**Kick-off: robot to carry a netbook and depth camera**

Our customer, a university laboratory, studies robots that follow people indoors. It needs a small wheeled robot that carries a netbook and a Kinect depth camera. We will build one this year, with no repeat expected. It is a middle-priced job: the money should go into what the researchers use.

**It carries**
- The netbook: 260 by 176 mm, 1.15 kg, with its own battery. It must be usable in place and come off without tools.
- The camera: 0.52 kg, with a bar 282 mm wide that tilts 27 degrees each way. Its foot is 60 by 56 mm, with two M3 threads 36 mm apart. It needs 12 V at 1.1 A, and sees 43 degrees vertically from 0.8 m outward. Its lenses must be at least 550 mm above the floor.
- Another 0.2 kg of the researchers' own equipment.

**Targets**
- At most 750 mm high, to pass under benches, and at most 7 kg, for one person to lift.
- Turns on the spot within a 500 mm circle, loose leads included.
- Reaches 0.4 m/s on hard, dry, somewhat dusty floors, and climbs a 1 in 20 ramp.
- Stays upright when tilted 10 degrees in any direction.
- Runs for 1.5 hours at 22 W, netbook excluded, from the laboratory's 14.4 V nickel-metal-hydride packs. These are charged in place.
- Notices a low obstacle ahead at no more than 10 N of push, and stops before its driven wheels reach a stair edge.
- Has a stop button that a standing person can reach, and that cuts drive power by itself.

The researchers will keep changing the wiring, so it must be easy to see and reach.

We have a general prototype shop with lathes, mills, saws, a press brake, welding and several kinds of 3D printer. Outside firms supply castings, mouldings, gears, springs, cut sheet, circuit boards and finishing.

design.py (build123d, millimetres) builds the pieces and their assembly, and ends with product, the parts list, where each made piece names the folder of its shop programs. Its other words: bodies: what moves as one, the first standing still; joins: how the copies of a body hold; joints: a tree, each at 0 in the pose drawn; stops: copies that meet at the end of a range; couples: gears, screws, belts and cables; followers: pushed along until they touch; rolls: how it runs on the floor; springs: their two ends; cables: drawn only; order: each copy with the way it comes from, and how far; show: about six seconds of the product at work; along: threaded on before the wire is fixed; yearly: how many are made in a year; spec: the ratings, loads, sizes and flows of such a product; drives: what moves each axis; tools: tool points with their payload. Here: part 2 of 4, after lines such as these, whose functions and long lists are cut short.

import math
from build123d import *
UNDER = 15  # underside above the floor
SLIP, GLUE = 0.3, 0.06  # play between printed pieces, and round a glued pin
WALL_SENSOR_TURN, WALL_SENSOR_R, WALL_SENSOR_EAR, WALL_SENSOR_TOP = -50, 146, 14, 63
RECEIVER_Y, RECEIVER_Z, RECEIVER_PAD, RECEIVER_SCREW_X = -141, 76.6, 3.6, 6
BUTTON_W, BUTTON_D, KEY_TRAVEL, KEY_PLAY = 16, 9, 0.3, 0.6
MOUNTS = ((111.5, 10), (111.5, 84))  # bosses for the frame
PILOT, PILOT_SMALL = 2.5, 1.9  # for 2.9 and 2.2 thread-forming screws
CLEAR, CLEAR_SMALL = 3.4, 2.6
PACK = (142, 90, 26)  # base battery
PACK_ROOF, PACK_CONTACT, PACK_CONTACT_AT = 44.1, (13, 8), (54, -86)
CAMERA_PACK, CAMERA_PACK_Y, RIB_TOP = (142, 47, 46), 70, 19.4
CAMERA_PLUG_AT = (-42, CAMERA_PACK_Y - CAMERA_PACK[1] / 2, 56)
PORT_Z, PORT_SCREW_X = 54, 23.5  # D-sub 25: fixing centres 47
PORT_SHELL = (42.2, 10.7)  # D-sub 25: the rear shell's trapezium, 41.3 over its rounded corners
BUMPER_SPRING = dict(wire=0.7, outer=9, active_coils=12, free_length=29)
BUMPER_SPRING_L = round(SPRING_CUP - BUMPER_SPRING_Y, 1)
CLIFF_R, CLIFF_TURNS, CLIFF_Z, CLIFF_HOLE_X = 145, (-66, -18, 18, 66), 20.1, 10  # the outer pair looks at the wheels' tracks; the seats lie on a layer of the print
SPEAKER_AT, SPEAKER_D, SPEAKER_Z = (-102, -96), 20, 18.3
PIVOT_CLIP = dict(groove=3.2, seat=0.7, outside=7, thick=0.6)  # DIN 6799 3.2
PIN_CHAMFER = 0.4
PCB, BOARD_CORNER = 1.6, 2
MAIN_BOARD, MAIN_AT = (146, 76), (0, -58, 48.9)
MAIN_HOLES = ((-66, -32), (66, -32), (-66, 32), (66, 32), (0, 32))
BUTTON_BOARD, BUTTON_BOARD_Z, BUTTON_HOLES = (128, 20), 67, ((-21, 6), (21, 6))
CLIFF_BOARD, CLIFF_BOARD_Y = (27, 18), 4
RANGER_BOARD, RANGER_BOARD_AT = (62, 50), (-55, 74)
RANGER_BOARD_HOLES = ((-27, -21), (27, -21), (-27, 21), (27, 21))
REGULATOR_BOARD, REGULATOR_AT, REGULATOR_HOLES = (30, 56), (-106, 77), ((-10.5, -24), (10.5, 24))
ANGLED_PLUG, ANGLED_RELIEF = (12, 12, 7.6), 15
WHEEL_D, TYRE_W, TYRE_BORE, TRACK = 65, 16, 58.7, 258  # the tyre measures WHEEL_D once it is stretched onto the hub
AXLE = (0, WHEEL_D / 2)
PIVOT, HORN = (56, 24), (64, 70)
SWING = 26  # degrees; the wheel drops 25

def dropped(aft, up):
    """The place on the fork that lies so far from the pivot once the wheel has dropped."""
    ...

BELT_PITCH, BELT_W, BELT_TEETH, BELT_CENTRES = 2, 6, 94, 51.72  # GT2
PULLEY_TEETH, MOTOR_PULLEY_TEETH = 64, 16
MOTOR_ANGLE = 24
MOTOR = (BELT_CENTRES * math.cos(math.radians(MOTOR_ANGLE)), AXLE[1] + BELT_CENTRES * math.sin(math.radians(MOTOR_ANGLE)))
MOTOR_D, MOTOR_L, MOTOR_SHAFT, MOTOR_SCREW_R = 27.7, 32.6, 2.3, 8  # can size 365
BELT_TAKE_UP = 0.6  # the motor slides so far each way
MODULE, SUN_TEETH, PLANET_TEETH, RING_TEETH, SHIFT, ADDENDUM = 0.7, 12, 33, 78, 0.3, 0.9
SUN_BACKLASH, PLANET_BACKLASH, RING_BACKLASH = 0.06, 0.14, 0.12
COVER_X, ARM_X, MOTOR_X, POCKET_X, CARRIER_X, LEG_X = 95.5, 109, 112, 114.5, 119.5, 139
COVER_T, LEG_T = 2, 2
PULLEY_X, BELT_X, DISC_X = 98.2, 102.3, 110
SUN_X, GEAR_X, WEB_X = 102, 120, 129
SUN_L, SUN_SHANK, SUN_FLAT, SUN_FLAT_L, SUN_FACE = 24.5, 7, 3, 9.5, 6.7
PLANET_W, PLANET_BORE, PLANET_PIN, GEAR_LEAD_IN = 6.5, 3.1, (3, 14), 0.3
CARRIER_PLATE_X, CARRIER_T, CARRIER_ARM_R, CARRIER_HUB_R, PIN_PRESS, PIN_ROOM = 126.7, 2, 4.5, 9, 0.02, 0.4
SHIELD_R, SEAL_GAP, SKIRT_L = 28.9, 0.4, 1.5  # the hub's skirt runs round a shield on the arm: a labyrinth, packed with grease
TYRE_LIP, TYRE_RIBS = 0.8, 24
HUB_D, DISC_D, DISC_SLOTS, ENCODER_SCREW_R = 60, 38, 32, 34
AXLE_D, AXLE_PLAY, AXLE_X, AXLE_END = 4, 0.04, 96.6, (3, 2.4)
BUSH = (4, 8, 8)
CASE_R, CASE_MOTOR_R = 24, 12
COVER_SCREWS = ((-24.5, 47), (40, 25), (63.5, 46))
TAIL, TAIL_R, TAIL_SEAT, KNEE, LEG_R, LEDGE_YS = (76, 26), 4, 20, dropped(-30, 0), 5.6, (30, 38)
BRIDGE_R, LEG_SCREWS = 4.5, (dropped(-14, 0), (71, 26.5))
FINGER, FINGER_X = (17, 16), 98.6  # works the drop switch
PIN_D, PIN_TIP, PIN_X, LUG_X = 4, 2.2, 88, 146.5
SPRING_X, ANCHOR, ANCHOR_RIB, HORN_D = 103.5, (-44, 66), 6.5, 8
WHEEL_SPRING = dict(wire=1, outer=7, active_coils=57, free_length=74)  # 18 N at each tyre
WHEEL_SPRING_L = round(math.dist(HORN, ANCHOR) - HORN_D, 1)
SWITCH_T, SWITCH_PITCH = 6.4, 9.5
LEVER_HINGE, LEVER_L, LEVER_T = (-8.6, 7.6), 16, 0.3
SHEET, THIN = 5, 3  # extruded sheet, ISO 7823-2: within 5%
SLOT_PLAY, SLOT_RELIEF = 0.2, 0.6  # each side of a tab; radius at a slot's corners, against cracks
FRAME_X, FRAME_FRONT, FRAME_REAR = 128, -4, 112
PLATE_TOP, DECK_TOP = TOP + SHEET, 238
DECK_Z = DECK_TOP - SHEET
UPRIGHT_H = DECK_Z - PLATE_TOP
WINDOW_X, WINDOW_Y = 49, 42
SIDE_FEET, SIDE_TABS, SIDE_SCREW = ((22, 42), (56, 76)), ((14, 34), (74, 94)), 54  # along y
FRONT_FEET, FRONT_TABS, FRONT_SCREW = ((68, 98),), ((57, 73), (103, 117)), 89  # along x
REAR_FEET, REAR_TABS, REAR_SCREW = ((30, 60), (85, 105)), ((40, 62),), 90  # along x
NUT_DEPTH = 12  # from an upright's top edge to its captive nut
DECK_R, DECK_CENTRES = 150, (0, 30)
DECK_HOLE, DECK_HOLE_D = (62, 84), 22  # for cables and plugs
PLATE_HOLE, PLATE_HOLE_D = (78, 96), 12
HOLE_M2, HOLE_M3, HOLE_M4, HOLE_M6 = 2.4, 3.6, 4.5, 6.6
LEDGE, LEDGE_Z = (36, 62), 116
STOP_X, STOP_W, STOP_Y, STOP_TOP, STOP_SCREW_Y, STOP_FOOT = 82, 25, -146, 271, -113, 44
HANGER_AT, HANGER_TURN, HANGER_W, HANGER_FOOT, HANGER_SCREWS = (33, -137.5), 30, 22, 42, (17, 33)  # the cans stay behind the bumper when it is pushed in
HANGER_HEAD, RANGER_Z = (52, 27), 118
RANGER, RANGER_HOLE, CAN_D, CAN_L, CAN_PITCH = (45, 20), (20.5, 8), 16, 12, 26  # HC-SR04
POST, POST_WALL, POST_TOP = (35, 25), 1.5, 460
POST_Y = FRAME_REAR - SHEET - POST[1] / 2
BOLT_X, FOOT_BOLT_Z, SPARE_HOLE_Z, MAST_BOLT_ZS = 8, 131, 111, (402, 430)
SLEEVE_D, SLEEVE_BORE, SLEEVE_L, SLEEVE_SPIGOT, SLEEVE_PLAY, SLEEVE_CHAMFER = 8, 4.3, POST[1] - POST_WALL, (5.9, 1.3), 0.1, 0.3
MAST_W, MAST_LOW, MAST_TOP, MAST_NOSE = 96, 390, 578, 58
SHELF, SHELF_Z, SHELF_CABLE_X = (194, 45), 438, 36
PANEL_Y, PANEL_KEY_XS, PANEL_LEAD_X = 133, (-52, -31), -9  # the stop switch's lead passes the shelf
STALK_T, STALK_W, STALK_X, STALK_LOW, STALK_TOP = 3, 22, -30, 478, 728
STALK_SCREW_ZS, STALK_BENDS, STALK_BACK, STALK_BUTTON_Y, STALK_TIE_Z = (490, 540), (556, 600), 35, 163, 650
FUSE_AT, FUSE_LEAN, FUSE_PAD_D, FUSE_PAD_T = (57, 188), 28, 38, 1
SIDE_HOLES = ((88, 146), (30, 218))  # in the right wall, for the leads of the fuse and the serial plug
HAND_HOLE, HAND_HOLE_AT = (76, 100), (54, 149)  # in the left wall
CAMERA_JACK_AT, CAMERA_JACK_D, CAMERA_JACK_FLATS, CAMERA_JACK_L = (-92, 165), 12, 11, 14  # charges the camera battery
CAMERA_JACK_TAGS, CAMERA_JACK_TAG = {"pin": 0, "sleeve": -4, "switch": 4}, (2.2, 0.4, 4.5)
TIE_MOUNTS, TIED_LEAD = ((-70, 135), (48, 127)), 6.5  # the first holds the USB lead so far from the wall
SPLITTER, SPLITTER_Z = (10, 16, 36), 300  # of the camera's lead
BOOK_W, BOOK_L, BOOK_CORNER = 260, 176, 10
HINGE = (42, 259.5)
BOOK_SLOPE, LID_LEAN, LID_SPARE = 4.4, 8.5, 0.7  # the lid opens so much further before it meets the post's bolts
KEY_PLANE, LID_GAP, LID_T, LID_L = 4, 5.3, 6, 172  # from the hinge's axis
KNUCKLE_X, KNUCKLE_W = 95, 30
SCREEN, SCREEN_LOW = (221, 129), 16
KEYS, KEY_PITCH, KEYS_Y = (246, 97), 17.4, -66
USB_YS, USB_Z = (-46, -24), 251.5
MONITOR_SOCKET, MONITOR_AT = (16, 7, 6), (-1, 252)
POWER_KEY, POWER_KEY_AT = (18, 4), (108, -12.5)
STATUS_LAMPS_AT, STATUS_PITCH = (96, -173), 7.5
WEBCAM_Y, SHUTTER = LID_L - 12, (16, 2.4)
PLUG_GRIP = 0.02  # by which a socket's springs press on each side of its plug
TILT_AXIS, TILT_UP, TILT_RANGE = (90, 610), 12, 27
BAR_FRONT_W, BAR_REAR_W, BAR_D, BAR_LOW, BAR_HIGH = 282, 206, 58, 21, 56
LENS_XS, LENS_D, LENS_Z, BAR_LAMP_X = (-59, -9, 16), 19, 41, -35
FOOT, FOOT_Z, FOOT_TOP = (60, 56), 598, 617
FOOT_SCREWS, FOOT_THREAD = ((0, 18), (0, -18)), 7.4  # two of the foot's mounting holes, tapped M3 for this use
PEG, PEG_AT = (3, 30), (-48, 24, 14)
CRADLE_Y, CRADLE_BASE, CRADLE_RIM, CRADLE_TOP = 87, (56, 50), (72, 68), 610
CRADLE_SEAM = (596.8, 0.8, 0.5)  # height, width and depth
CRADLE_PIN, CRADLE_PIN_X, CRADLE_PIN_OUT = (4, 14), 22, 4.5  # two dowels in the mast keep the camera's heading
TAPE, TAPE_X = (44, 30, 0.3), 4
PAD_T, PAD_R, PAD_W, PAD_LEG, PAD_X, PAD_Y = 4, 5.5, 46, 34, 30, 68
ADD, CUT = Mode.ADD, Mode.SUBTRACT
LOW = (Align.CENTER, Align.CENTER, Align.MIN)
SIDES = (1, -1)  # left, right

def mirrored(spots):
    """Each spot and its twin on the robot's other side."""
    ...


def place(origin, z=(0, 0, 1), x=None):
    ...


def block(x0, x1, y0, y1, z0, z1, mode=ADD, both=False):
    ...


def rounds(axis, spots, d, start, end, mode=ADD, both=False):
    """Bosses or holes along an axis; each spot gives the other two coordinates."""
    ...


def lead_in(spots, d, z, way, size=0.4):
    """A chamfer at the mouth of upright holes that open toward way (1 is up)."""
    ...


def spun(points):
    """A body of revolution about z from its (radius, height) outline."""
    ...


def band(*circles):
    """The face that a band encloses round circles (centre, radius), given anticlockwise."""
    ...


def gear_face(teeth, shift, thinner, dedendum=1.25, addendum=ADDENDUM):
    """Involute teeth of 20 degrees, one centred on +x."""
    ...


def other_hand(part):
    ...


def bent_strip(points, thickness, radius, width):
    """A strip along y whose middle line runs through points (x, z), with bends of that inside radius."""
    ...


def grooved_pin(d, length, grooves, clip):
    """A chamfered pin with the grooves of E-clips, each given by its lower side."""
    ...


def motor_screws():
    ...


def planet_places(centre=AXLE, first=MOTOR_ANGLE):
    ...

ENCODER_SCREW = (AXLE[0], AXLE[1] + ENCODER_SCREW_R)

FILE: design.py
def make_left_swing_arm():
    """Carries motor and planets, and shuts the hub; its bridge reaches behind the tyre to the fork leg."""
    groove_x, groove_r = GEAR_X - SKIRT_L - 0.5, HUB_D / 2 + TYRE_LIP + 0.5
    with BuildPart() as arm:
        with BuildSketch(Plane.YZ.offset(ARM_X)):
            add(band((AXLE, CASE_R), (PIVOT, 6), (COVER_SCREWS[2], 4.5), (MOTOR, MOTOR_D / 2 + 2.4)))
            add(band((PIVOT, 6), (LEG_SCREWS[1], BRIDGE_R), (COVER_SCREWS[2], 4.5)))
            add(band((AXLE, 12), (ENCODER_SCREW, 5.5)))
        extrude(amount=CARRIER_X - ARM_X)
        with BuildSketch(Plane.YZ.offset(ARM_X)):
            add(band((AXLE, 12), (COVER_SCREWS[0], 4)))
        extrude(amount=groove_x - ARM_X)
        # shield of the gears, with the groove that the hub's skirt runs in
        rounds("x", [AXLE], 2 * groove_r, groove_x, CARRIER_X, CUT)
        rounds("x", [AXLE], 2 * SHIELD_R, groove_x - 1, CARRIER_X)
        with Locations(place((groove_x - 1, *AXLE), (-1, 0, 0), (0, 0, 1))):
            Cone(SHIELD_R, CASE_R - 1, SHIELD_R - CASE_R + 1, align=LOW)
        with BuildSketch(Plane.YZ.offset(CARRIER_X)):
            add(band((LEG_SCREWS[0], BRIDGE_R), (PIVOT, BRIDGE_R), (LEG_SCREWS[1], BRIDGE_R), ((PIVOT[0], PIVOT[1] + 7), BRIDGE_R)))
        extrude(amount=LEG_X - CARRIER_X)
        rounds("x", [PIVOT], PIN_D + 0.25, ARM_X, LEG_X, CUT)
        rounds("x", LEG_SCREWS, PILOT, LEG_X - 9.5, LEG_X, CUT)
        # motor seat, slotted along the belt
        for spots, d, x in (([MOTOR], MOTOR_D + 0.6, MOTOR_X), ([MOTOR], 10.15, ARM_X), (motor_screws(), 2.8, ARM_X)):
            with BuildSketch(Plane.YZ.offset(x)):
                with Locations(*spots):
                    SlotCenterToCenter(2 * BELT_TAKE_UP, d, rotation=MOTOR_ANGLE)
            extrude(amount=CARRIER_X - x, mode=CUT)
        # carrier of the planets, with room for the encoder behind it
        rounds("x", [AXLE], DISC_D + 2, ARM_X, POCKET_X, CUT)
        block(ARM_X, POCKET_X, -3, 3, AXLE[1], ENCODER_SCREW[1] + 6, CUT)
        rounds("x", [AXLE], 11, POCKET_X, CARRIER_X, CUT)
        rounds("x", planet_places(), PLANET_PIN[0] + PIN_ROOM, POCKET_X, CARRIER_X, CUT)
        rounds("x", [ENCODER_SCREW], PILOT_SMALL, POCKET_X, CARRIER_X, CUT)
        rounds("x", COVER_SCREWS, PILOT_SMALL, ARM_X, ARM_X + 7.8, CUT)
    return arm.part


def make_right_swing_arm():
    return other_hand(make_left_swing_arm())


COVER_SEAT = ARM_X - 2.5


def finger_place(side, rise):
    """On the axis of the screw that sets the drop switch."""
    return place((side * FINGER_X, *dropped(FINGER[0], FINGER[1] + rise)), (0, math.sin(math.radians(SWING)), math.cos(math.radians(SWING))))


def make_left_belt_cover():
    """The fork's inner leg: it shuts the belt in, holds the axle, and carries the spring's horn and the switch's finger."""
    with BuildPart() as cover:
        with BuildSketch(Plane.YZ.offset(COVER_X)):
            add(band((AXLE, CASE_R), (PIVOT, 5.5), (COVER_SCREWS[2], 3.8), (HORN, HORN_D / 2)))
        extrude(amount=COVER_T)
        with BuildSketch(Plane.YZ.offset(COVER_X)):
            add(band((MOTOR, CASE_MOTOR_R), (COVER_SCREWS[2], 3.8), (HORN, HORN_D / 2)))
        extrude(amount=2 * COVER_T)
        with BuildSketch(Plane.YZ.offset(COVER_X)):
            Polygon(PIVOT, dropped(FINGER[0] + 3.5, FINGER[1] - 8), dropped(FINGER[0] + 3.5, FINGER[1]), dropped(0, FINGER[1]), align=None)
        extrude(amount=2 * (FINGER_X - COVER_X))
        with Locations(finger_place(1, -7)):
            Cylinder(PILOT_SMALL / 2, 7, align=LOW, mode=CUT)
        with BuildSketch(Plane.YZ.offset(COVER_X)):
            add(band((AXLE, CASE_R), (MOTOR, CASE_MOTOR_R)))
            add(band((AXLE, 10), (COVER_SCREWS[0], 3.8)))
            add(band((COVER_SCREWS[1], 3.8), (PIVOT, 5.5)))
            add(band((COVER_SCREWS[1], 3.8), ((30, 40), 3.8)))
            add(band((COVER_SCREWS[2], 3.8), (MOTOR, 3.8)))
            with Locations(HORN):
                Circle(HORN_D / 2)
        extrude(amount=ARM_X - COVER_X)
        with BuildSketch(Plane.YZ.offset(COVER_X + COVER_T)):
            add(band((AXLE, CASE_R - 1.4), (MOTOR, CASE_MOTOR_R - 1.3)))
        extrude(amount=ARM_X - COVER_X, mode=CUT)
        with Locations(place((SPRING_X, *HORN), (1, 0, 0))):
            Torus(HORN_D / 2, 1.3, mode=CUT)
        rounds("x", [AXLE], 10, COVER_X, SUN_X - SLIP)
        rounds("x", [AXLE], AXLE_D + 0.1, AXLE_X, SUN_X, CUT)
        rounds("x", [PIVOT], PIN_D + 0.5, COVER_X, ARM_X, CUT)
        rounds("x", COVER_SCREWS, 5, COVER_X, COVER_SEAT, CUT)
        rounds("x", COVER_SCREWS, CLEAR_SMALL, COVER_SEAT, ARM_X, CUT)
        rounds("x", motor_screws(), 4, COVER_X, COVER_X + COVER_T, CUT)  # for the driver that sets the belt
        block(ARM_X - 2.3, ARM_X, -3.2, 3.2, AXLE[1] + 10, AXLE[1] + 30, CUT)  # for the encoder
    return cover.part


def make_right_belt_cover():
    return other_hand(make_left_belt_cover())


def make_fork_leg():
    with BuildPart() as leg:
        with BuildSketch():
            add(band((AXLE, 7), (KNEE, LEG_R)))
            add(band((KNEE, LEG_R), (PIVOT, LEG_R), (TAIL, TAIL_R)))
            with Locations((TAIL[0], TAIL_SEAT)):
                Rectangle(2 * TAIL_R, TAIL[1] - TAIL_SEAT, align=(Align.CENTER, Align.MIN))
            for spots, d in (([AXLE], AXLE_END[0] + 0.15), ([PIVOT], PIN_D + 0.2), (LEG_SCREWS, 3.2)):
                with Locations(*spots):
                    Circle(d / 2, mode=CUT)
        extrude(amount=LEG_T)
    return leg.part


def carrier_face():
    with BuildSketch() as face:
        for spot in planet_places((0, 0), 0):
            add(band(((0, 0), CARRIER_HUB_R), (spot, CARRIER_ARM_R)))
    return face.sketch


CARRIER_HOLES = [((0, 0), AXLE_D), *[(spot, PLANET_PIN[0] - PIN_PRESS) for spot in planet_places((0, 0), 0)]]


def make_carrier_plate():
    """Its four holes are reamed in one set-up, and give the gears their centre distance."""
    with BuildPart() as plate:
        extrude(carrier_face(), CARRIER_T)
        for spot, d in CARRIER_HOLES:
            rounds("z", [spot], d, 0, CARRIER_T, CUT)
    return plate.part


def make_wheel_hub():
    """A cup with the ring gear inside; the teeth begin at z = 0, behind the skirt. Lips and ribs hold the tyre."""
    web, rim, boss = WEB_X - GEAR_X, TRACK / 2 + TYRE_W / 2 - GEAR_X, LEG_X - 0.4 - GEAR_X
    bush_r, bush_end, seat_r, lip_r = (BUSH[1] + GLUE) / 2, web + BUSH[2], HUB_D / 2, HUB_D / 2 + TYRE_LIP
    with BuildPart() as hub:
        spun([(SHIELD_R + SEAL_GAP, 0), (SHIELD_R + SEAL_GAP, -SKIRT_L), (lip_r, -SKIRT_L), (lip_r, rim - TYRE_W), (seat_r, rim - TYRE_W), (seat_r, rim), (lip_r, rim), (seat_r, rim + 1), (seat_r - 2, rim + 1), (seat_r - 2, web + 2.5), (7, web + 2.5),
              (7, boss), (2.4, boss), (2.4, bush_end), (bush_r, bush_end), (bush_r, web + 0.4), (bush_r + 0.4, web), (20, web), (20, 0)])
        extrude(gear_face(RING_TEETH, -SHIFT, -RING_BACKLASH, ADDENDUM, 1.25), web, mode=CUT)
        with Locations((0, 0, rim - TYRE_W)):
            with PolarLocations(seat_r, TYRE_RIBS):
                Box(0.6, 1, TYRE_W, align=LOW)
        with Locations((0, 0, web + 2)):
            with PolarLocations(HUB_D / 4 + 2.5, 6):
                Box(HUB_D / 2 - 7.5, 2, rim - web - 3, align=LOW)
    return hub.part


def make_sun_gear():
    with BuildPart() as sun:
        Cylinder(SUN_SHANK / 2, SUN_L - SUN_FACE, align=LOW)
        with BuildSketch(Plane.XY.offset(SUN_L - SUN_FACE)):
            add(gear_face(SUN_TEETH, SHIFT, SUN_BACKLASH))
        extrude(amount=SUN_FACE)
        block(SUN_FLAT, SUN_SHANK, -SUN_SHANK, SUN_SHANK, 0, SUN_FLAT_L, CUT)
        rounds("z", [(0, 0)], AXLE_D, 0, SUN_L, CUT)
        lead_in([(0, 0)], AXLE_D, SUN_L, 1, GEAR_LEAD_IN)
    return sun.part


def make_planet_gear():
    with BuildPart() as planet:
        extrude(gear_face(PLANET_TEETH, -SHIFT, PLANET_BACKLASH), PLANET_W)
        rounds("z", [(0, 0)], PLANET_BORE, 0, PLANET_W, CUT)
        lead_in([(0, 0)], PLANET_BORE, PLANET_W, 1, GEAR_LEAD_IN)
    return planet.part


def toothed_pulley(teeth, flange, open_below=False):
    """A GT2 pulley from z = 0 with its flanges; a groove lies on x."""
    tip_r, face = teeth * BELT_PITCH / (2 * math.pi) - 0.26, BELT_W + 0.6
    with BuildSketch(Plane.XY.offset(0.8)) as rim:
        Circle(tip_r)
        with PolarLocations(tip_r, teeth):
            Polygon((0.2, 0.75), (-0.5, 0.56), (-0.78, 0.25), (-0.78, -0.25), (-0.5, -0.56), (0.2, -0.75), align=None, mode=CUT)
    extrude(rim.sketch, face)
    for z in [face + 0.8] if open_below else [0, face + 0.8]:
        rounds("z", [(0, 0)], 2 * (tip_r + flange), z, z + 0.8)


def make_encoder_pulley():
    """The large pulley with the encoder's slotted disc. It has one flange, so that the belt slides on."""
    disc, shank = DISC_X - PULLEY_X, SUN_X - PULLEY_X
    with BuildPart() as pulley:
        toothed_pulley(PULLEY_TEETH, 1.4, open_below=True)
        rounds("z", [(0, 0)], 34, 0, shank + 1.5, CUT)
        rounds("z", [(0, 0)], 13, shank, shank + SUN_FLAT_L)
        rounds("z", [(0, 0)], DISC_D, disc, disc + 1)
        with Locations((0, 0, disc)):
            with PolarLocations(DISC_D / 2 - 2.6, DISC_SLOTS):
                Box(3, 1.6, 1, align=LOW, mode=CUT)
        with BuildSketch():
            Circle(SUN_SHANK / 2 + 0.04)
            with Locations((SUN_FLAT + 0.04, 0)):
                Rectangle(3, SUN_SHANK, align=(Align.MIN, Align.CENTER), mode=CUT)
        extrude(amount=shank + SUN_FLAT_L, mode=CUT)
    return pulley.part


AXLE_L = LEG_X - 0.1 - AXLE_X + AXLE_END[1]


def make_wheel_axle():
    with BuildPart() as axle:
        Cylinder((AXLE_D - AXLE_PLAY) / 2, AXLE_L - AXLE_END[1], align=LOW)
        Cylinder(AXLE_END[0] / 2, AXLE_L, align=LOW)
        ends = axle.edges().filter_by(GeomType.CIRCLE).sort_by(Axis.Z)
        chamfer([ends[0], ends[-1]], PIN_CHAMFER)
    return axle.part


PIN_L = LUG_X - PIN_X + 2 * (SLIP + PIN_TIP)
PIN_GROOVES = (PIN_TIP - PIVOT_CLIP["seat"], PIN_L - PIN_TIP)


def make_pivot_pin():
    return grooved_pin(PIN_D, PIN_L, PIN_GROOVES, PIVOT_CLIP)


def coil(spring, length):
    with BuildPart() as tube:
        Cylinder(spring["outer"] / 2, length, align=LOW)
        Cylinder(spring["outer"] / 2 - spring["wire"], length, align=LOW, mode=CUT)
    return tube.part


def make_wheel_spring():
    return coil(WHEEL_SPRING, WHEEL_SPRING_L)


def make_bumper_spring():
    return coil(BUMPER_SPRING, BUMPER_SPRING_L)


# ================================================================ boards
def bare_board(size, holes, d, middle=(0, 0)):
    with BuildPart() as board:
        with BuildSketch():
            with Locations(middle):
                RectangleRounded(*size, BOARD_CORNER)
            with Locations(*holes):
                Circle(d / 2, mode=CUT)
        extrude(amount=PCB)
    return board.part


def make_main_board():
    return bare_board(MAIN_BOARD, MAIN_HOLES, 3.2)


def make_button_board():
    return bare_board(BUTTON_BOARD, BUTTON_HOLES, 2.7)


def make_cliff_sensor_board():
    with BuildPart() as board:
        add(bare_board(CLIFF_BOARD, mirrored([(CLIFF_HOLE_X, 0)]), 2.7, (0, CLIFF_BOARD_Y)))
        rounds("z", [(0, way * 1.9) for way in SIDES], 2.5, 0, PCB, CUT)  # pegs of the TCRT5000
    return board.part


def make_ranger_board():
    return bare_board(RANGER_BOARD, RANGER_BOARD_HOLES, 3.2)


def make_regulator_board():
    return bare_board(REGULATOR_BOARD, REGULATOR_HOLES, 3.2)


# ================================================================ acrylic frame
SIDE_X, FRONT_Y, REAR_Y = FRAME_X - SHEET / 2, FRAME_FRONT + SHEET / 2, FRAME_REAR - SHEET / 2
DECK_SCREWS = ((SIDE_X, SIDE_SCREW), (FRONT_SCREW, FRONT_Y), (REAR_SCREW, REAR_Y))


def holes(spots, d):
    with Locations(*spots):
        Circle(d / 2, mode=CUT)


def patch(x0, x1, y0, y1, mode=ADD):
    with Locations(((x0 + x1) / 2, (y0 + y1) / 2)):
        Rectangle(abs(x1 - x0), abs(y1 - y0), mode=mode)


def upright_slots(side, front, rear):
    """Slots for the tabs of all five uprights."""
    tabs = [((SIDE_X, (a + b) / 2), SHEET, b - a) for a, b in side]
    tabs += [(((a + b) / 2, y), b - a, SHEET) for row, y in ((front, FRONT_Y), (rear, REAR_Y)) for a, b in row]
    for middle, across, along in tabs:
        size = (across + 2 * SLOT_PLAY, along + 2 * SLOT_PLAY)
        with Locations(*mirrored([middle])):
            Rectangle(*size, mode=CUT)
            with GridLocations(*size, 2, 2):
                Circle(SLOT_RELIEF, mode=CUT)


def make_frame_plate():
    with BuildPart() as plate:
        with BuildSketch():
            patch(-FRAME_X, FRAME_X, FRAME_FRONT, FRAME_REAR)
            with Locations((0, FRAME_FRONT)):
                RectangleRounded(2 * WINDOW_X, 2 * (WINDOW_Y - FRAME_FRONT), 3, mode=CUT)
            upright_slots(SIDE_FEET, FRONT_FEET, REAR_FEET)
            holes(mirrored(MOUNTS), HOLE_M3)
            holes([(RANGER_BOARD_AT[0] + x, RANGER_BOARD_AT[1] + y) for x, y in RANGER_BOARD_HOLES], HOLE_M3)
            holes([PLATE_HOLE], PLATE_HOLE_D)
        extrude(amount=SHEET)
    return plate.part


def upright(start, end, feet, tabs, screws):
    """A wall with feet below, tabs above, and T-slots that hold the deck's M4 lock nuts."""
    patch(start, end, 0, UPRIGHT_H)
    for a, b in feet:
        patch(a, b, -SHEET + 0.2, 0)
    for a, b in tabs:
        patch(a, b, UPRIGHT_H, UPRIGHT_H + SHEET - 0.2)
    for x in screws:
        patch(x - HOLE_M4 / 2, x + HOLE_M4 / 2, UPRIGHT_H - NUT_DEPTH - 10, UPRIGHT_H, CUT)
        patch(x - 3.6, x + 3.6, UPRIGHT_H - NUT_DEPTH - 5.4, UPRIGHT_H - NUT_DEPTH, CUT)


def make_left_upright():
    """Its opening lets a hand in to the wiring."""
    with BuildPart() as wall:
        with BuildSketch():
            upright(FRAME_FRONT + SHEET, FRAME_REAR - SHEET, SIDE_FEET, SIDE_TABS, [SIDE_SCREW])
            with Locations((HAND_HOLE_AT[0], HAND_HOLE_AT[1] - PLATE_TOP)):
                RectangleRounded(*HAND_HOLE, 8, mode=CUT)
        extrude(amount=SHEET)
    return wall.part


def make_right_upright():
    with BuildPart() as wall:
        with BuildSketch():
            upright(FRAME_FRONT + SHEET, FRAME_REAR - SHEET, SIDE_FEET, SIDE_TABS, [SIDE_SCREW])
            holes([(y, z - PLATE_TOP) for y, z in SIDE_HOLES], 12)
        extrude(amount=SHEET)
    return wall.part


def make_front_upright():
    with BuildPart() as wall:
        with BuildSketch() as face:
            upright(WINDOW_X, FRAME_X, FRONT_FEET, FRONT_TABS, [FRONT_SCREW])
            fillet(face.vertices().sort_by_distance((WINDOW_X, 0, 0))[0], 3)
        extrude(amount=SHEET)
    return wall.part


def make_rear_upright():
    twins = lambda tabs: [*tabs, *[(-b, -a) for a, b in tabs]]
    with BuildPart() as wall:
        with BuildSketch():
            upright(-FRAME_X, FRAME_X, twins(REAR_FEET), twins(REAR_TABS), [-REAR_SCREW, REAR_SCREW])
            holes(mirrored([(BOLT_X, FOOT_BOLT_Z - PLATE_TOP)]), HOLE_M4)
            with BuildSketch(mode=CUT):  # the charging socket's hole, with its flats
                with Locations((CAMERA_JACK_AT[0], CAMERA_JACK_AT[1] - PLATE_TOP)):
                    Circle(CAMERA_JACK_D / 2 + 0.1)
                    Rectangle(2 * CAMERA_JACK_D, CAMERA_JACK_FLATS + 0.2, mode=Mode.INTERSECT)
        extrude(amount=SHEET)
    return wall.part


def hanger_place(side):
    """On the deck's underside, over the hanger's front face; the ranger looks along -y."""
    return Location((side * HANGER_AT[0], HANGER_AT[1], DECK_Z), (0, 0, side * HANGER_TURN))


def hanger_screws():
    return [tuple((hanger_place(side) * Pos(0, y, 0)).position)[:2] for side in SIDES for y in HANGER_SCREWS]


def make_deck():
    with BuildPart() as deck:
        with BuildSketch():
            add(band(((0, DECK_CENTRES[0]), DECK_R), ((0, DECK_CENTRES[1]), DECK_R)))
            upright_slots(SIDE_TABS, FRONT_TABS, REAR_TABS)
            with Locations((0, POST_Y)):
                Rectangle(POST[0] + 0.3, POST[1] + 0.3, mode=CUT)
            holes(mirrored(DECK_SCREWS), HOLE_M4)
            holes(mirrored([(STOP_X, STOP_SCREW_Y)]) + hanger_screws(), HOLE_M3)
            holes(mirrored([DECK_HOLE]), DECK_HOLE_D)
        extrude(amount=SHEET)
    return deck.part


def make_regulator_ledge():
    with BuildPart() as ledge:
        with BuildSketch() as face:
            patch(-FRAME_X + SHEET, -FRAME_X + SHEET + LEDGE[0], FRAME_REAR - SHEET - LEDGE[1], FRAME_REAR - SHEET)
            fillet(face.vertices().group_by(Axis.Y)[0].sort_by(Axis.X)[-1], 5)
            holes([(REGULATOR_AT[0] + x, REGULATOR_AT[1] + y) for x, y in REGULATOR_HOLES], HOLE_M3)
        extrude(amount=THIN)
    return ledge.part


def hot_bent(first, second, thickness):
    """Two flat legs and the quarter bend between them, of one thickness inside radius.
    The first lies on z = 0 toward +y, the second stands on y = 0 toward +z; both faces are drawn from that outer corner."""
    reach = 2 * thickness
    extrude(first, thickness, dir=(0, 0, 1))
    extrude(Plane.XZ * second, thickness, dir=(0, 1, 0))
    width = first.edges().sort_by(Axis.Y)[0].length
    with BuildSketch(Plane.YZ) as bend:
        with Locations((reach, reach)):
            Circle(reach)
            Circle(thickness, mode=CUT)
        Rectangle(reach, reach, align=Align.MIN, mode=Mode.INTERSECT)
    extrude(bend.sketch, width / 2, both=True)


def leg_face(width, length, thickness, corner, spots=(), d=HOLE_M3):
    """A leg from the end of the bend to length, with round corners and holes."""
    with BuildSketch() as face:
        patch(-width / 2, width / 2, 2 * thickness, length)
        fillet(face.vertices().group_by(Axis.Y)[-1], corner)
        if spots:
            holes(spots, d)
    return face.sketch


def stop_legs():
    return leg_face(STOP_W, STOP_FOOT, THIN, 3, [(0, STOP_SCREW_Y - STOP_Y)]), leg_face(STOP_W, STOP_TOP - DECK_Z + THIN, THIN, 3)


def make_netbook_stop():
    with BuildPart() as stop:
        hot_bent(*stop_legs(), THIN)
    return stop.part


HANGER_DROP = DECK_Z - RANGER_Z
HANGER_HOLES = [(way * RANGER_HOLE[0], HANGER_DROP + way * RANGER_HOLE[1]) for way in SIDES]


def hanger_legs():
    with BuildSketch() as stem:
        patch(-HANGER_W / 2, HANGER_W / 2, 2 * SHEET, HANGER_DROP)
        with Locations((0, HANGER_DROP)):
            RectangleRounded(*HANGER_HEAD, 3)
    return leg_face(HANGER_W, HANGER_FOOT, SHEET, 3, [(0, y) for y in HANGER_SCREWS]), stem.sketch


def make_ranger_hanger():
    with BuildPart() as hanger:
        hot_bent(*hanger_legs(), SHEET)
        rounds("y", HANGER_HOLES, HOLE_M2, 0, SHEET, CUT)
    return hanger.part


def mast_legs():
    bolts = mirrored([(BOLT_X, MAST_TOP - z) for z in MAST_BOLT_ZS]) + [(STALK_X, MAST_TOP - z) for z in STALK_SCREW_ZS]
    with BuildSketch() as top:
        add(leg_face(MAST_W, FRAME_REAR - MAST_NOSE, SHEET, 4, [(0, FRAME_REAR - CRADLE_Y)], HOLE_M6))
        holes(mirrored([(CRADLE_PIN_X, FRAME_REAR - CRADLE_Y)]), CRADLE_PIN[0] + 0.2)
    return top.sketch, leg_face(MAST_W, MAST_TOP - MAST_LOW, SHEET, 4, bolts, HOLE_M4)


def make_mast():
    with BuildPart() as mast:
        hot_bent(*mast_legs(), SHEET)
    return mast.part


def make_button_shelf():
    front = FRAME_REAR - SHEET
    with BuildPart() as shelf:
        with BuildSketch():
            with Locations((0, front + SHELF[1] / 2)):
                RectangleRounded(*SHELF, 4)
            patch(-MAST_W / 2 - SLOT_PLAY, MAST_W / 2 + SLOT_PLAY, front, FRAME_REAR, CUT)
            with Locations((SHELF_CABLE_X, FRAME_REAR)):
                SlotOverall(32, 20, rotation=90, mode=CUT)  # the camera's lead and plugs pass here
            holes([(x, PANEL_Y) for x in PANEL_KEY_XS], 7.2)
            holes([(PANEL_LEAD_X, PANEL_Y)], 7.2)
        extrude(amount=SHEET)
    return shelf.part


def make_stop_stalk():
    """x runs back from the mast's rear face, z up from the stalk's foot."""
    half, seat, button = STALK_T / 2, STALK_TOP - STALK_LOW, STALK_BUTTON_Y - FRAME_REAR
    low, high = [z - STALK_LOW for z in STALK_BENDS]
    with BuildPart() as stalk:
        bent_strip([(half, 0), (half, low), (STALK_BACK + half, high), (STALK_BACK + half, seat + half), (button + 12, seat + half)], STALK_T, 1.5 * STALK_T, STALK_W)
        fillet(stalk.edges().filter_by(Axis.Z).group_by(Axis.X)[-1], 5)
        fillet(stalk.edges().filter_by(Axis.X).group_by(Axis.Z)[0], 5)
        rounds("x", [(0, z - STALK_LOW) for z in STALK_SCREW_ZS], HOLE_M4, 0, STALK_T, CUT)
        rounds("z", [(button, 0)], 7.2, seat, seat + STALK_T, CUT)
    return stalk.part


def post_holes():
    """x, height above the post's foot, and the diameters in its front and rear wall."""
    rows = [(z, SLEEVE_SPIGOT[0] + SLEEVE_PLAY, SLEEVE_D + SLEEVE_PLAY) for z in (FOOT_BOLT_Z, *MAST_BOLT_ZS)] + [(SPARE_HOLE_Z, 3, 3)]
    return [(side * BOLT_X, z - PLATE_TOP, front, rear) for z, front, rear in rows for side in SIDES]


def make_post():
    with BuildPart() as post:
        with BuildSketch():
            Rectangle(*POST)
            Rectangle(POST[0] - 2 * POST_WALL, POST[1] - 2 * POST_WALL, mode=CUT)
        extrude(amount=POST_TOP - PLATE_TOP)
        for x, z, front, rear in post_holes():
            rounds("y", [(x, z)], front, -POST[1], 0, CUT)
            rounds("y", [(x, z)], rear, 0, POST[1], CUT)
    return post.part


def make_post_sleeve():
    with BuildPart() as sleeve:
        Cylinder(SLEEVE_D / 2, SLEEVE_L, align=LOW)
        Cylinder(SLEEVE_SPIGOT[0] / 2, SLEEVE_L + SLEEVE_SPIGOT[1], align=LOW)
        chamfer(sleeve.edges().sort_by(Axis.Z)[-1], SLEEVE_CHAMFER)
        rounds("z", [(0, 0)], SLEEVE_BORE, 0, POST[1], CUT)
    return sleeve.part


CRADLE_H = CRADLE_TOP - MAST_TOP
CRADLE_SEAT = FOOT_Z - 5.6


def make_camera_cradle():
    seam_z, seam_w, seam_depth = CRADLE_SEAM
    waist = [low + (high - low) * (seam_z - MAST_TOP) / CRADLE_H - 2 * seam_depth for low, high in zip(CRADLE_BASE, CRADLE_RIM)]
    with BuildPart() as cradle:
        with BuildSketch():
            RectangleRounded(*CRADLE_BASE, 3)
        with BuildSketch(Plane.XY.offset(CRADLE_H)):
            RectangleRounded(*CRADLE_RIM, 3)
        loft()
        with BuildSketch(Plane.XY.offset(seam_z - MAST_TOP)):
            Rectangle(*CRADLE_RIM)
            RectangleRounded(*waist, 3 - seam_depth, mode=CUT)
        extrude(amount=seam_w, mode=CUT)
        rounds("z", [(CRADLE_PIN_X, 0)], CRADLE_PIN[0] + GLUE, 0, CRADLE_PIN[1] - CRADLE_PIN_OUT + SLIP, CUT, both=True)
        rounds("x", [PEG_AT[1:]], PEG[0] + GLUE, PEG_AT[0], PEG_AT[0] + PEG[1], CUT)
        with BuildSketch(Plane.XY.offset(FOOT_Z - MAST_TOP)):  # the foot's pocket
            RectangleRounded(FOOT[0] + 2 * SLIP, FOOT[1] + 2 * SLIP, 6)
        extrude(amount=CRADLE_H, mode=CUT)
        block(-6, 6, FOOT[1] / 2, CRADLE_RIM[1], FOOT_Z - MAST_TOP + 2, CRADLE_H, CUT)
        rounds("z", [(0, 0)], 7, 0, 10, CUT)
        rounds("z", FOOT_SCREWS, 6.6, 0, CRADLE_SEAT - MAST_TOP, CUT)
        rounds("z", FOOT_SCREWS, CLEAR, 0, CRADLE_H, CUT)
    return cradle.part


def make_tape():
    with BuildPart() as tape:
        with BuildSketch():
            RectangleRounded(*TAPE[:2], 1.5)
        extrude(amount=TAPE[2])
    return tape.part


def make_foam_pad():
    """A strip folded back on itself round the x axis; its legs point toward +y."""
    outer = PAD_R + PAD_T
    with BuildPart() as pad:
        with BuildSketch(Plane.YZ):
            Circle(outer)
            Circle(PAD_R, mode=CUT)
            Polygon((0, 0), (0, -2 * outer), (2 * outer, -2 * outer), (2 * outer, 2 * outer), (2 * outer * math.tan(math.radians(TILT_UP)), 2 * outer), align=None, mode=CUT)
            patch(0, PAD_LEG, -outer, -PAD_R)
            with Locations(Rot(0, 0, -TILT_UP)):
                patch(0, PAD_LEG, PAD_R, outer)
        extrude(amount=PAD_W / 2, both=True)
    return pad.part


def make_fuse_pad():
    with BuildPart() as pad:
        Cylinder(FUSE_PAD_D / 2, FUSE_PAD_T, align=LOW)
    return pad.part


# ================================================================ bought: netbook
def key_plane():
    """The netbook's sloping top; y = 0 lies over the hinge."""
    return Location((0, *HINGE), (BOOK_SLOPE, 0, 0)) * Pos(0, 0, KEY_PLANE)


def lid_place():
    """The hinge's axis; y runs up the lid and z out of the screen."""
    return Location((0, *HINGE), (90 - LID_LEAN, 0, 0))


def monitor_place():
    """The floor of the monitor socket; z points out of the netbook's side."""
    return place((MONITOR_SOCKET[2] - BOOK_W / 2, *MONITOR_AT), (-1, 0, 0), (0, 1, 0))


def make_netbook_monitor_socket():
    wide, high, deep = MONITOR_SOCKET
    with BuildPart() as shell:
        with BuildSketch():
            RectangleRounded(wide, high, 1.2)
            RectangleRounded(wide - 1.4, high - 1.4, 0.5, mode=CUT)
        extrude(amount=deep + 0.3)
    return shell.part


def make_netbook_base():
    front, rear, belly, half = HINGE[0] - BOOK_L, HINGE[0] + 2.5, DECK_TOP + 4.5, BOOK_W / 2
    with BuildPart() as base:
        with BuildSketch(Plane.XY.offset(belly)):
            with Locations((0, (front + rear) / 2)):
                RectangleRounded(BOOK_W, rear - front, BOOK_CORNER)
        extrude(amount=30)
        chamfer(base.edges().group_by(Axis.Z)[0], 3.5)
        split(bisect_by=Plane(key_plane()), keep=Keep.BOTTOM)
        split(bisect_by=Plane(Location((0, front + 30, belly), (-7, 0, 0))))
        rounds("z", [(103, front + 32), (108, rear - 24)], 13, DECK_TOP, belly + 1, both=True)
        with Locations(key_plane()):
            with Locations((0, KEYS_Y, 0)):
                Box(KEYS[0], KEYS[1], 2, mode=CUT)
            with Locations((0, -137, 0)):
                Box(84, 36, 0.8, mode=CUT)  # touchpad
            with Locations((*STATUS_LAMPS_AT, 0)):
                with GridLocations(STATUS_PITCH, 1, 4, 1):
                    Box(2, 1.5, 1, mode=CUT)  # windows of the status lamps
        for gap, mode in ((1, CUT), (0, ADD)):  # the power key in its well
            with BuildSketch(Plane(key_plane())):
                with Locations(POWER_KEY_AT):
                    SlotOverall(POWER_KEY[0] + gap, POWER_KEY[1] + gap)
            extrude(amount=0.6, both=True, mode=mode)
        block(KNUCKLE_X - KNUCKLE_W / 2 - 0.2, KNUCKLE_X + KNUCKLE_W / 2 + 0.2, HINGE[0] - 7, rear + 1, HINGE[1] - 7.5, HINGE[1] + 10, CUT, both=True)
        rounds("x", [HINGE], 4, KNUCKLE_X - KNUCKLE_W / 2 - 1, KNUCKLE_X + KNUCKLE_W / 2 + 1, both=True)
        for y in USB_YS:  # USB type A sockets
            block(half - 9, half, y - 6, y + 6, USB_Z - 2.25 + PLUG_GRIP, USB_Z + 2.25 - PLUG_GRIP, CUT)
        with Locations(monitor_place()):
            Box(*MONITOR_SOCKET, align=LOW, mode=CUT)
        with Locations((-half, -48, USB_Z)):
            with GridLocations(1, 4.5, 1, 9):
                Box(4, 2, 5, mode=CUT)  # vents
    return base.part


def make_netbook_keyboard():
    rows = [[1] * 14, [1] * 12 + [2], [1.5] + [1] * 11 + [1.5], [1.75] + [1] * 10 + [2.25], [2.25] + [1] * 10 + [1.75], [1.25, 1, 1, 1, 4.75, 1, 1, 1, 1, 1]]
    depths = [11] + [17] * 5
    with BuildPart() as keyboard:
        Box(*KEYS, 0.4, align=LOW)
        with BuildSketch(Plane.XY.offset(0.4)):
            y = sum(depths) / 2
            for row, depth in zip(rows, depths):
                for width in set(row):
                    with Locations(*[((sum(row[:k]) + w / 2 - 7) * KEY_PITCH, y - depth / 2) for k, w in enumerate(row) if w == width]):
                        Rectangle(width * KEY_PITCH - 3, depth - 3)
                y -= depth
        extrude(amount=1.4)
    return keyboard.part


def make_netbook_click_bar():
    with BuildPart() as bar:
        with BuildSketch():
            SlotOverall(84, 10)
        extrude(amount=0.6)
    return bar.part


def make_netbook_lid():
    with BuildPart() as lid:
        with BuildSketch(Plane.XY.offset(-LID_GAP)):
            with Locations((0, (LID_L - 7) / 2)):
                RectangleRounded(BOOK_W, LID_L + 7, BOOK_CORNER)
        extrude(amount=-LID_T)
        fillet(lid.edges().group_by(Axis.Z)[0], 3)
        block(-SCREEN[0] / 2, SCREEN[0] / 2, SCREEN_LOW, SCREEN_LOW + SCREEN[1], -LID_GAP - 2, -LID_GAP, CUT)
        # camera in its surround, and the slider of its shutter
        rounds("z", [(0, WEBCAM_Y)], 6.5, -LID_GAP - 0.4, -LID_GAP, CUT)
        rounds("z", [(0, WEBCAM_Y)], 4, -LID_GAP - 1, -LID_GAP, CUT)
        with BuildSketch(Plane.XY.offset(-LID_GAP)):
            with Locations((0, WEBCAM_Y + 6.5)):
                SlotOverall(*SHUTTER)
                Rectangle(SHUTTER[0] / 3, SHUTTER[1], mode=CUT)
        extrude(amount=-0.8, mode=CUT)
        block(92, 106, LID_L - 5, LID_L - 2.5, -LID_GAP, -KEY_PLANE, both=True)  # buffers
        rounds("x", [(0, 0)], 12.6, KNUCKLE_X - KNUCKLE_W / 2, KNUCKLE_X + KNUCKLE_W / 2, both=True)
        rounds("x", [(0, 0)], 4.04, KNUCKLE_X - KNUCKLE_W / 2, KNUCKLE_X + KNUCKLE_W / 2, CUT, both=True)
    return lid.part


def make_netbook_screen():
    with BuildPart() as screen:
        Box(*SCREEN, 1.2, align=LOW)
    return screen.part


# ================================================================ bought: Kinect; the origin lies on the tilt axis
def bar_body(inset):
    front, rear = -BAR_D / 2 + inset, BAR_D / 2 - inset
    with BuildPart() as body:
        with BuildSketch(Plane.YZ) as section:
            patch(front, rear, BAR_LOW + inset, BAR_HIGH - inset)
            fillet(section.vertices().group_by(Axis.Y)[0], 8 - inset)
            fillet(section.vertices().group_by(Axis.Y)[-1], 3 - inset)
        extrude(amount=BAR_FRONT_W / 2, both=True)
        with BuildSketch() as plan:
            a, b = BAR_FRONT_W / 2 + 2 - 1.8 * inset, BAR_REAR_W / 2 - 0.6 * inset
            Polygon((-a, front - 1), (a, front - 1), (b, rear + 1), (-b, rear + 1), align=None)
            fillet(plan.vertices(), 3 - inset)
        extrude(amount=BAR_HIGH + 1, mode=Mode.INTERSECT)
    return body.part


def make_kinect_bar():
    with BuildPart() as bar:
        add(bar_body(0))
        add(bar_body(2), mode=CUT)
        rounds("y", [(x, LENS_Z) for x in LENS_XS], LENS_D, -BAR_D / 2, -BAR_D / 2 + 2, CUT)
        rounds("y", [(x, LENS_Z) for x in LENS_XS], LENS_D + 1.6, -BAR_D / 2, -BAR_D / 2 + 0.6, CUT)
        rounds("y", [(BAR_LAMP_X, LENS_Z)], 2.5, -BAR_D / 2, -BAR_D / 2 + 2, CUT)
        with Locations(*mirrored([(96, -BAR_D / 2 + 9, BAR_LOW)])):
            with GridLocations(3, 1, 23, 1):
                Box(1.2, 12, 6, mode=CUT)  # microphone grilles
        with Locations(*mirrored([(BAR_FRONT_W / 2 - 22, 4, (BAR_LOW + BAR_HIGH) / 2 + 1)])):
            with GridLocations(1, 4.5, 1, 7):
                Box(26, 1.8, 18, mode=CUT)  # vents in the ends
        # the neck and its trunnions
        with BuildSketch(Plane.YZ):
            add(band(((0, 0), 6), ((0, BAR_LOW - 6.5), 8)))
            patch(-8, 8, BAR_LOW - 6.5, BAR_LOW + 1)
        extrude(amount=5, both=True)
        rounds("x", [(0, 0)], 4, -11, 11)
    return bar.part


def make_kinect_lens():
    """A window on the barrel of a projector or camera."""
    with BuildPart() as lens:
        spun([(0, 0), (LENS_D / 2 - 3, -0.3), (LENS_D / 2, -0.8), (LENS_D / 2, -2), (7, -2), (7, -20), (0, -20)])
    return lens.part

def make_kinect_chassis():
    with BuildPart() as frame:
        block(-85, 85, -BAR_D / 2 + 20, -BAR_D / 2 + 21.5, BAR_LOW + 2, BAR_HIGH - 2)
        block(84, 85, -BAR_D / 2 + 20, BAR_D / 2 - 8, BAR_LOW + 4, BAR_HIGH - 4, both=True)
    return frame.part


def make_kinect_board():
    with BuildPart() as board:
        Box(168, 1.2, BAR_HIGH - BAR_LOW - 8)
        with Locations((-40, 1.2, 0), (10, 1.2, 0), (50, 1.2, 0)):
            Box(13, 1.4, 13)
    return board.part


def make_kinect_fan():
    with BuildPart() as fan:
        Box(25, 25, 8, align=LOW)
        Cylinder(11.8, 8, align=LOW, mode=CUT)
        Cylinder(5, 8, align=LOW)
        with PolarLocations(8, 5):
            Box(8.4, 1, 6, align=LOW)
    return fan.part


def make_kinect_foot():
    height, axis = FOOT_TOP - FOOT_Z, (TILT_AXIS[0] - CRADLE_Y, TILT_AXIS[1] - FOOT_Z)
    with BuildPart() as foot:
        with BuildSketch():
            RectangleRounded(*FOOT, 6)
        extrude(amount=height)
        fillet(foot.edges().group_by(Axis.Z)[-1], 3)
        with BuildSketch(Plane.XY.offset(4.8)):
            RectangleRounded(FOOT[0] - 4, FOOT[1] - 4, 4)
        extrude(amount=height - 6.6, mode=CUT)
        block(-5.4, 5.4, axis[0] - 13, axis[0] + 13, height - 2, height, CUT)
        block(-11, -5.4, axis[0] - 5, axis[0] + 5, 4, height - 1)  # bearing of the neck
        rounds("x", [axis], 4.06, -11.2, 0, CUT)
        rounds("z", FOOT_SCREWS, 7, 0, FOOT_THREAD + 1)
        rounds("z", FOOT_SCREWS, 3, 0, FOOT_THREAD, CUT)
        rounds("y", [(0, 8)], 8, FOOT[1] / 2 - 1, FOOT[1] / 2 + 8)  # the lead's strain relief
    return foot.part


def make_kinect_tilt_motor():  # a worm gear motor in the foot
    floor = FOOT_Z + 4.8 - TILT_AXIS[1]
    with BuildPart() as motor:
        block(5.4, 14, -10, 10, floor, 5)
        block(14, 26, 2, 16, floor, 4)
        rounds("y", [(20, floor + 6)], 12, -22, 2)
        rounds("x", [(0, 0)], 4.06, 5, 11.2, CUT)
    return motor.part


# ================================================================ bought: drive parts
def make_wheel_motor():
    with BuildPart() as motor:
        rounds("z", [(0, 0)], MOTOR_D, -MOTOR_L + 5, 0)
        fillet(motor.edges().group_by(Axis.Z)[-1], 0.9)
        rounds("z", [(0, 0)], MOTOR_D - 1, -MOTOR_L, -MOTOR_L + 5)
        rounds("z", [(0, 0)], 10, -MOTOR_L - 2.5, 2)
        rounds("z", [(0, 0)], MOTOR_SHAFT + 0.04, -MOTOR_L, 2, CUT)
        rounds("z", [(0, way * MOTOR_SCREW_R) for way in SIDES], 2.5, -4, 0, CUT)
        block(8.8, 9.2, -1.4, 1.4, -MOTOR_L - 3, -MOTOR_L, both=True)
    return motor.part


def make_motor_shaft():
    with BuildPart() as shaft:
        rounds("z", [(0, 0)], MOTOR_SHAFT, -MOTOR_L + 0.1, 13.5)
    return shaft.part


def make_motor_pulley():
    with BuildPart() as pulley:
        toothed_pulley(MOTOR_PULLEY_TEETH, 1.4)
        rounds("z", [(0, 0)], MOTOR_SHAFT - 0.015, 0, 9, CUT)
    return pulley.part


def make_belt():
    """The large pulley lies at the origin, the motor's on +x."""
    large, small = [teeth * BELT_PITCH / (2 * math.pi) for teeth in (PULLEY_TEETH, MOTOR_PULLEY_TEETH)]
    slope = math.asin((large - small) / BELT_CENTRES)
    wrap, run = large * (math.pi / 2 + slope), BELT_CENTRES * math.cos(slope)

    def point(s, out):
        """s along the upper half from the large pulley's far side, out from the pitch line."""
        if s < wrap:
            return -(large + out) * math.cos(s / large), (large + out) * math.sin(s / large)
        if s < wrap + run:
            return (large + out) * math.sin(slope) + (s - wrap) * math.cos(slope), (large + out) * math.cos(slope) - (s - wrap) * math.sin(slope)
        turn = math.pi / 2 - slope - (s - wrap - run) / small
        return BELT_CENTRES + (small + out) * math.cos(turn), (small + out) * math.sin(turn)

    tooth = [(-0.66, -0.24), (-0.25, -0.95), (0.25, -0.95), (0.66, -0.24)]
    upper = [point(k * BELT_PITCH + s, out) for k in range(BELT_TEETH // 2 + 1) for s, out in tooth][2:-2]
    with BuildPart() as belt:
        with BuildSketch():
            add(band(((0, 0), large + 0.38), ((BELT_CENTRES, 0), small + 0.38)))
            Polygon(*[(x, -y) for x, y in upper], *upper[::-1], align=None, mode=CUT)
        extrude(amount=BELT_W / 2, both=True)
    return belt.part


def make_tyre():
    with BuildPart() as tyre:
        spun([(TYRE_BORE / 2, 0), (WHEEL_D / 2 - 0.8, 0), (WHEEL_D / 2, 0.8), (WHEEL_D / 2, TYRE_W - 0.8), (WHEEL_D / 2 - 0.8, TYRE_W), (TYRE_BORE / 2, TYRE_W)])
        for z, start in ((0, 0), (TYRE_W - 6.5, 10)):
            with Locations((0, 0, z)):
                with PolarLocations(WHEEL_D / 2, 18, start):
                    Box(2.4, 4, 6.5, align=LOW, mode=CUT)
    return tyre.part


def make_encoder():
    """A slotted optical switch; the origin lies on the wheel's axis, level with its seat."""
    disc = DISC_X - POCKET_X
    with BuildPart() as switch:
        block(DISC_D / 2 - 4.5, DISC_D / 2 + 6, -2.6, 2.6, disc - 2.8, 0)
        block(0, DISC_D / 2 + 1, -3, 3, disc - 0.7, disc + 1.7, CUT)
        block(DISC_D / 2 + 6, ENCODER_SCREW_R + 3.5, -2.6, 2.6, -2, 0)
        rounds("z", [(ENCODER_SCREW_R, 0)], 2.4, -2, 0, CUT)
    return switch.part


def make_microswitch():
    with BuildPart() as case:
        block(-9.9, 9.9, -2.9, 7.3, 0, SWITCH_T)
        rounds("z", [(SWITCH_PITCH / 2, 0)], 2.35, 0, SWITCH_T, CUT, both=True)
        rounds("z", [LEVER_HINGE], 1.3, 1.3, SWITCH_T - 1.3, CUT)
        block(-4, -1, 4.5, 7.3, 2.1, SWITCH_T - 2.1, CUT)
        with Locations(*[(x, -6.1, SWITCH_T / 2) for x in (-8, 0.8, 8)]):
            Box(0.5, 6.4, 3.2)
    return case.part


def make_microswitch_lever():
    """Drawn from its hinge, with the plunger under it."""
    with BuildPart() as lever:
        Cylinder(0.6, 3.6)
        block(0, LEVER_L, -LEVER_T / 2, LEVER_T / 2, -1.8, 1.8)
        rounds("y", [(6, 0)], 2, -2.4, 0)
    return lever.part


# ================================================================ bought: electrics
def make_base_battery():
    with BuildPart() as pack:
        Box(*PACK, align=LOW)
        fillet(pack.edges().filter_by(Axis.X), 8)
    return pack.part


def make_camera_battery():
    with BuildPart() as pack:
        Box(*CAMERA_PACK, align=LOW)
        fillet(pack.edges().filter_by(Axis.Y), 5)
        with Locations((CAMERA_PLUG_AT[0], -CAMERA_PACK[1] / 2, CAMERA_PLUG_AT[2] - RIB_TOP)):
            Box(9, 12, 4 - 2 * PLUG_GRIP, mode=CUT)  # XT30 socket
    return pack.part


def make_battery_plug():  # XT30
    with BuildPart() as plug:
        block(-5.1, 5.1, -8, 0, -2.6, 2.6)
        block(-4.5, 4.5, 0, 6, -2, 2)
    return plug.part


def make_battery_connector():  # three sprung blades that press on the pads of the pack at z = 0
    roof = PACK_ROOF - UNDER - PACK[2]
    with BuildPart() as connector:
        with Locations((0, 0, 0.6)):
            Box(*PACK_CONTACT, roof, align=LOW)
        with Locations((0, 0, roof)):
            Box(PACK_CONTACT[0] + 3, PACK_CONTACT[1], 2.4, align=LOW)
        with GridLocations(4, 1, 3, 1):
            Box(1.6, 3, 0.6, align=LOW)
    return connector.part


def make_speaker():
    with BuildPart() as speaker:
        spun([(0, 1.4), (SPEAKER_D / 2 - 2, 0.5), (SPEAKER_D / 2 - 2, 0), (SPEAKER_D / 2, 0), (SPEAKER_D / 2, 1.2), (7.5, 2.6), (5, 2.6), (5, 4), (0, 4)])
    return speaker.part


def make_infrared_receiver():
    with BuildPart() as receiver:
        spun([(0, 0), (10, 0), (10, 2.5), (9, 2.5), (9, 6), (10, 6), (10, 7.5), (9, 8.3), (2.5, 8.3), (0, 6.5)])
        rounds("z", [(RECEIVER_SCREW_X, 0)], 2, 0, 5.5, CUT, both=True)
    return receiver.part


def make_wall_sensor():
    """It hangs under z = 0 by two ears and looks along -y."""
    with BuildPart() as sensor:
        block(-25, 25, -13, -4, -12, 0)
        block(-WALL_SENSOR_EAR - 4, WALL_SENSOR_EAR + 4, -4, 4, -2, 0)
        rounds("z", [(WALL_SENSOR_EAR, 0)], 2.4, -2, 0, CUT, both=True)
    return sensor.part


def make_tact_switch():
    with BuildPart() as switch:
        Box(6, 6, 3.5, align=LOW)
        rounds("z", [(0, 0)], 3.6, 2 - KEY_TRAVEL, 3.5, CUT)
    return switch.part


def make_tact_plunger():
    with BuildPart() as plunger:
        rounds("z", [(0, 0)], 3.5, 2, 5)
    return plunger.part


def make_lamp():
    with BuildPart() as lamp:
        Box(3, 0.5, 4.3, align=LOW)
        rounds("z", [(0, 0)], 3.8, 4.3, 5.3)
        rounds("z", [(0, 0)], 3, 5.3, 9.5)
        fillet(lamp.edges().group_by(Axis.Z)[-1], 1.4)
    return lamp.part


def make_serial_socket():  # mini-DIN 7, for a 9.5 shell
    with BuildPart() as socket:
        spun([(0, -13), (5.5, -13), (5.5, 0), (7.2, 0), (7.2, 1), (4.75 - PLUG_GRIP, 1), (4.75 - PLUG_GRIP, -7), (0, -7)])
    return socket.part


def make_serial_plug():
    with BuildPart() as plug:
        spun([(0, -7), (4.75, -7), (4.75, 0), (7, 0), (7, 21), (4.6, 25), (4.6, 36), (3.6, 37), (2.2, 60), (0, 60)])
    return plug.part


def make_charging_socket():  # for a 5.5 x 2.1 plug
    with BuildPart() as socket:
        spun([(0, -13), (3.25, -13), (3.25, -8), (4, -8), (4, 0), (5, 0), (5, 2), (2.9, 2), (2.9, -7), (1, -7), (1, 0), (0, 0)])
    return socket.part


def d_shell(start, end, mode=ADD, grip=0, size=(39, 8), plane=Plane.XY):
    with BuildSketch(plane.offset(start)) as shell:
        Trapezoid(size[0] - 2 * grip, size[1] - 2 * grip, 80)
        fillet(shell.vertices(), 2.4)
    extrude(shell.sketch, end - start, mode=mode)


def make_bay_port():  # D-sub 25 socket
    with BuildPart() as port:
        Box(53, 12.5, 1, align=LOW)
        d_shell(-12, 0, size=PORT_SHELL)
        d_shell(1, 7)
        rounds("z", [(PORT_SCREW_X, 0)], 3.1, 0, 1, CUT, both=True)
    return port.part


def make_bay_plug():
    with BuildPart() as plug:
        block(-27, 27, -8, 8, 4, 38)
        fillet(plug.edges().filter_by(Axis.Y).group_by(Axis.Z)[-1], 8)
        block(-20.3, 20.3, -5, 5, 1, 4)
        d_shell(1, 7, CUT, PLUG_GRIP)
    return plug.part


def make_usb_plug():  # type A: shell 12 x 4.5
    with BuildPart() as plug:
        block(-8, 8, -4, 4, 3, 21)
        fillet(plug.edges().filter_by(Axis.Z), 2.4)
        block(-6, 6, -2.25, 2.25, -9, 3)
        with Locations((0, 0, 21)):
            Cone(3.4, 2.4, 7, align=LOW)
    return plug.part


def make_loose_plug():
    with BuildPart() as plug:
        block(-5.5, 5.5, -4, 4, -10, 12)
        fillet(plug.edges().filter_by(Axis.Z), 2.5)
        block(-3.4, 3.4, -1.5, 1.5, -19, -10)
        with Locations((0, 0, 12)):
            Cone(3.8, 2.3, 10, align=LOW)
    return plug.part


def make_angled_plug():
    """USB mini-B, from the socket's mouth outward; its lead leaves along +y."""
    with BuildPart() as plug:
        Box(*ANGLED_PLUG, align=(Align.MAX, Align.CENTER, Align.CENTER))
        fillet(plug.edges().filter_by(Axis.X), 2)
        with Locations(place((-ANGLED_PLUG[0] / 2, ANGLED_PLUG[1] / 2 - 1, 0), (0, 1, 0))):
            Cone(3.4, 2.4, ANGLED_RELIEF - ANGLED_PLUG[1] / 2 + 1, align=LOW)
    return plug.part


def make_camera_jack():  # for a 5.5 x 2.5 plug; z = 0 bears on the wall
    with BuildPart() as body:
        spun([(0, -CAMERA_JACK_L), (CAMERA_JACK_D / 2, -CAMERA_JACK_L), (CAMERA_JACK_D / 2, 0), (6.9, 0), (6.9, 2), (3.15, 2), (3.15, -8), (0, -8)])
        for way in SIDES:
            block(-CAMERA_JACK_D, CAMERA_JACK_D, way * CAMERA_JACK_FLATS / 2, way * CAMERA_JACK_D, -CAMERA_JACK_L, 0, CUT)
    return body.part


def make_camera_jack_contacts():  # its third tag meets the sleeve until a plug enters
    with BuildPart() as contacts:
        rounds("z", [(0, 0)], 2.45, -8, 1)
        with Locations(*[(0, y, -CAMERA_JACK_L) for y in CAMERA_JACK_TAGS.values()]):
            Box(*CAMERA_JACK_TAG, align=(Align.CENTER, Align.CENTER, Align.MAX))
    return contacts.part


def make_ferrite():
    with BuildPart() as ferrite:
        Cylinder(6.5, 24, align=LOW)
        fillet(ferrite.edges().filter_by(GeomType.CIRCLE), 2)
        Cylinder(2.2, 24, align=LOW, mode=CUT)
    return ferrite.part


def make_splitter():
    with BuildPart() as splitter:
        Box(*SPLITTER, align=LOW)
        fillet(splitter.edges().filter_by(Axis.Z), 2)
    return splitter.part


def make_fuse_holder():
    with BuildPart() as holder:
        Box(32, 9, 8, align=LOW)
        fillet(holder.edges().filter_by(Axis.X), 2.5)
        rounds("x", [(0, 4)], 6, -24, 24)
    return holder.part


def make_tie_mount():
    with BuildPart() as mount:
        Box(20, 20, 1.5, align=LOW)
        Box(10, 10, 4.5, align=LOW)
        block(-6, 6, -2.2, 2.2, 1.5, 3.2, CUT)
    return mount.part


def make_cable_tie():  # drawn tight round a mount's bridge and a lead
    loop = lambda grow: Plane.XZ * band(((-5, 3.85), 0.65 + grow), ((5, 3.85), 0.65 + grow), ((0, TIED_LEAD), 2 + grow))
    with BuildPart() as tie:
        extrude(loop(1), 1.25, both=True)
        block(6, 10, -2, 2, 2, 6)
        extrude(loop(0), 2, both=True, mode=CUT)
    return tie.part
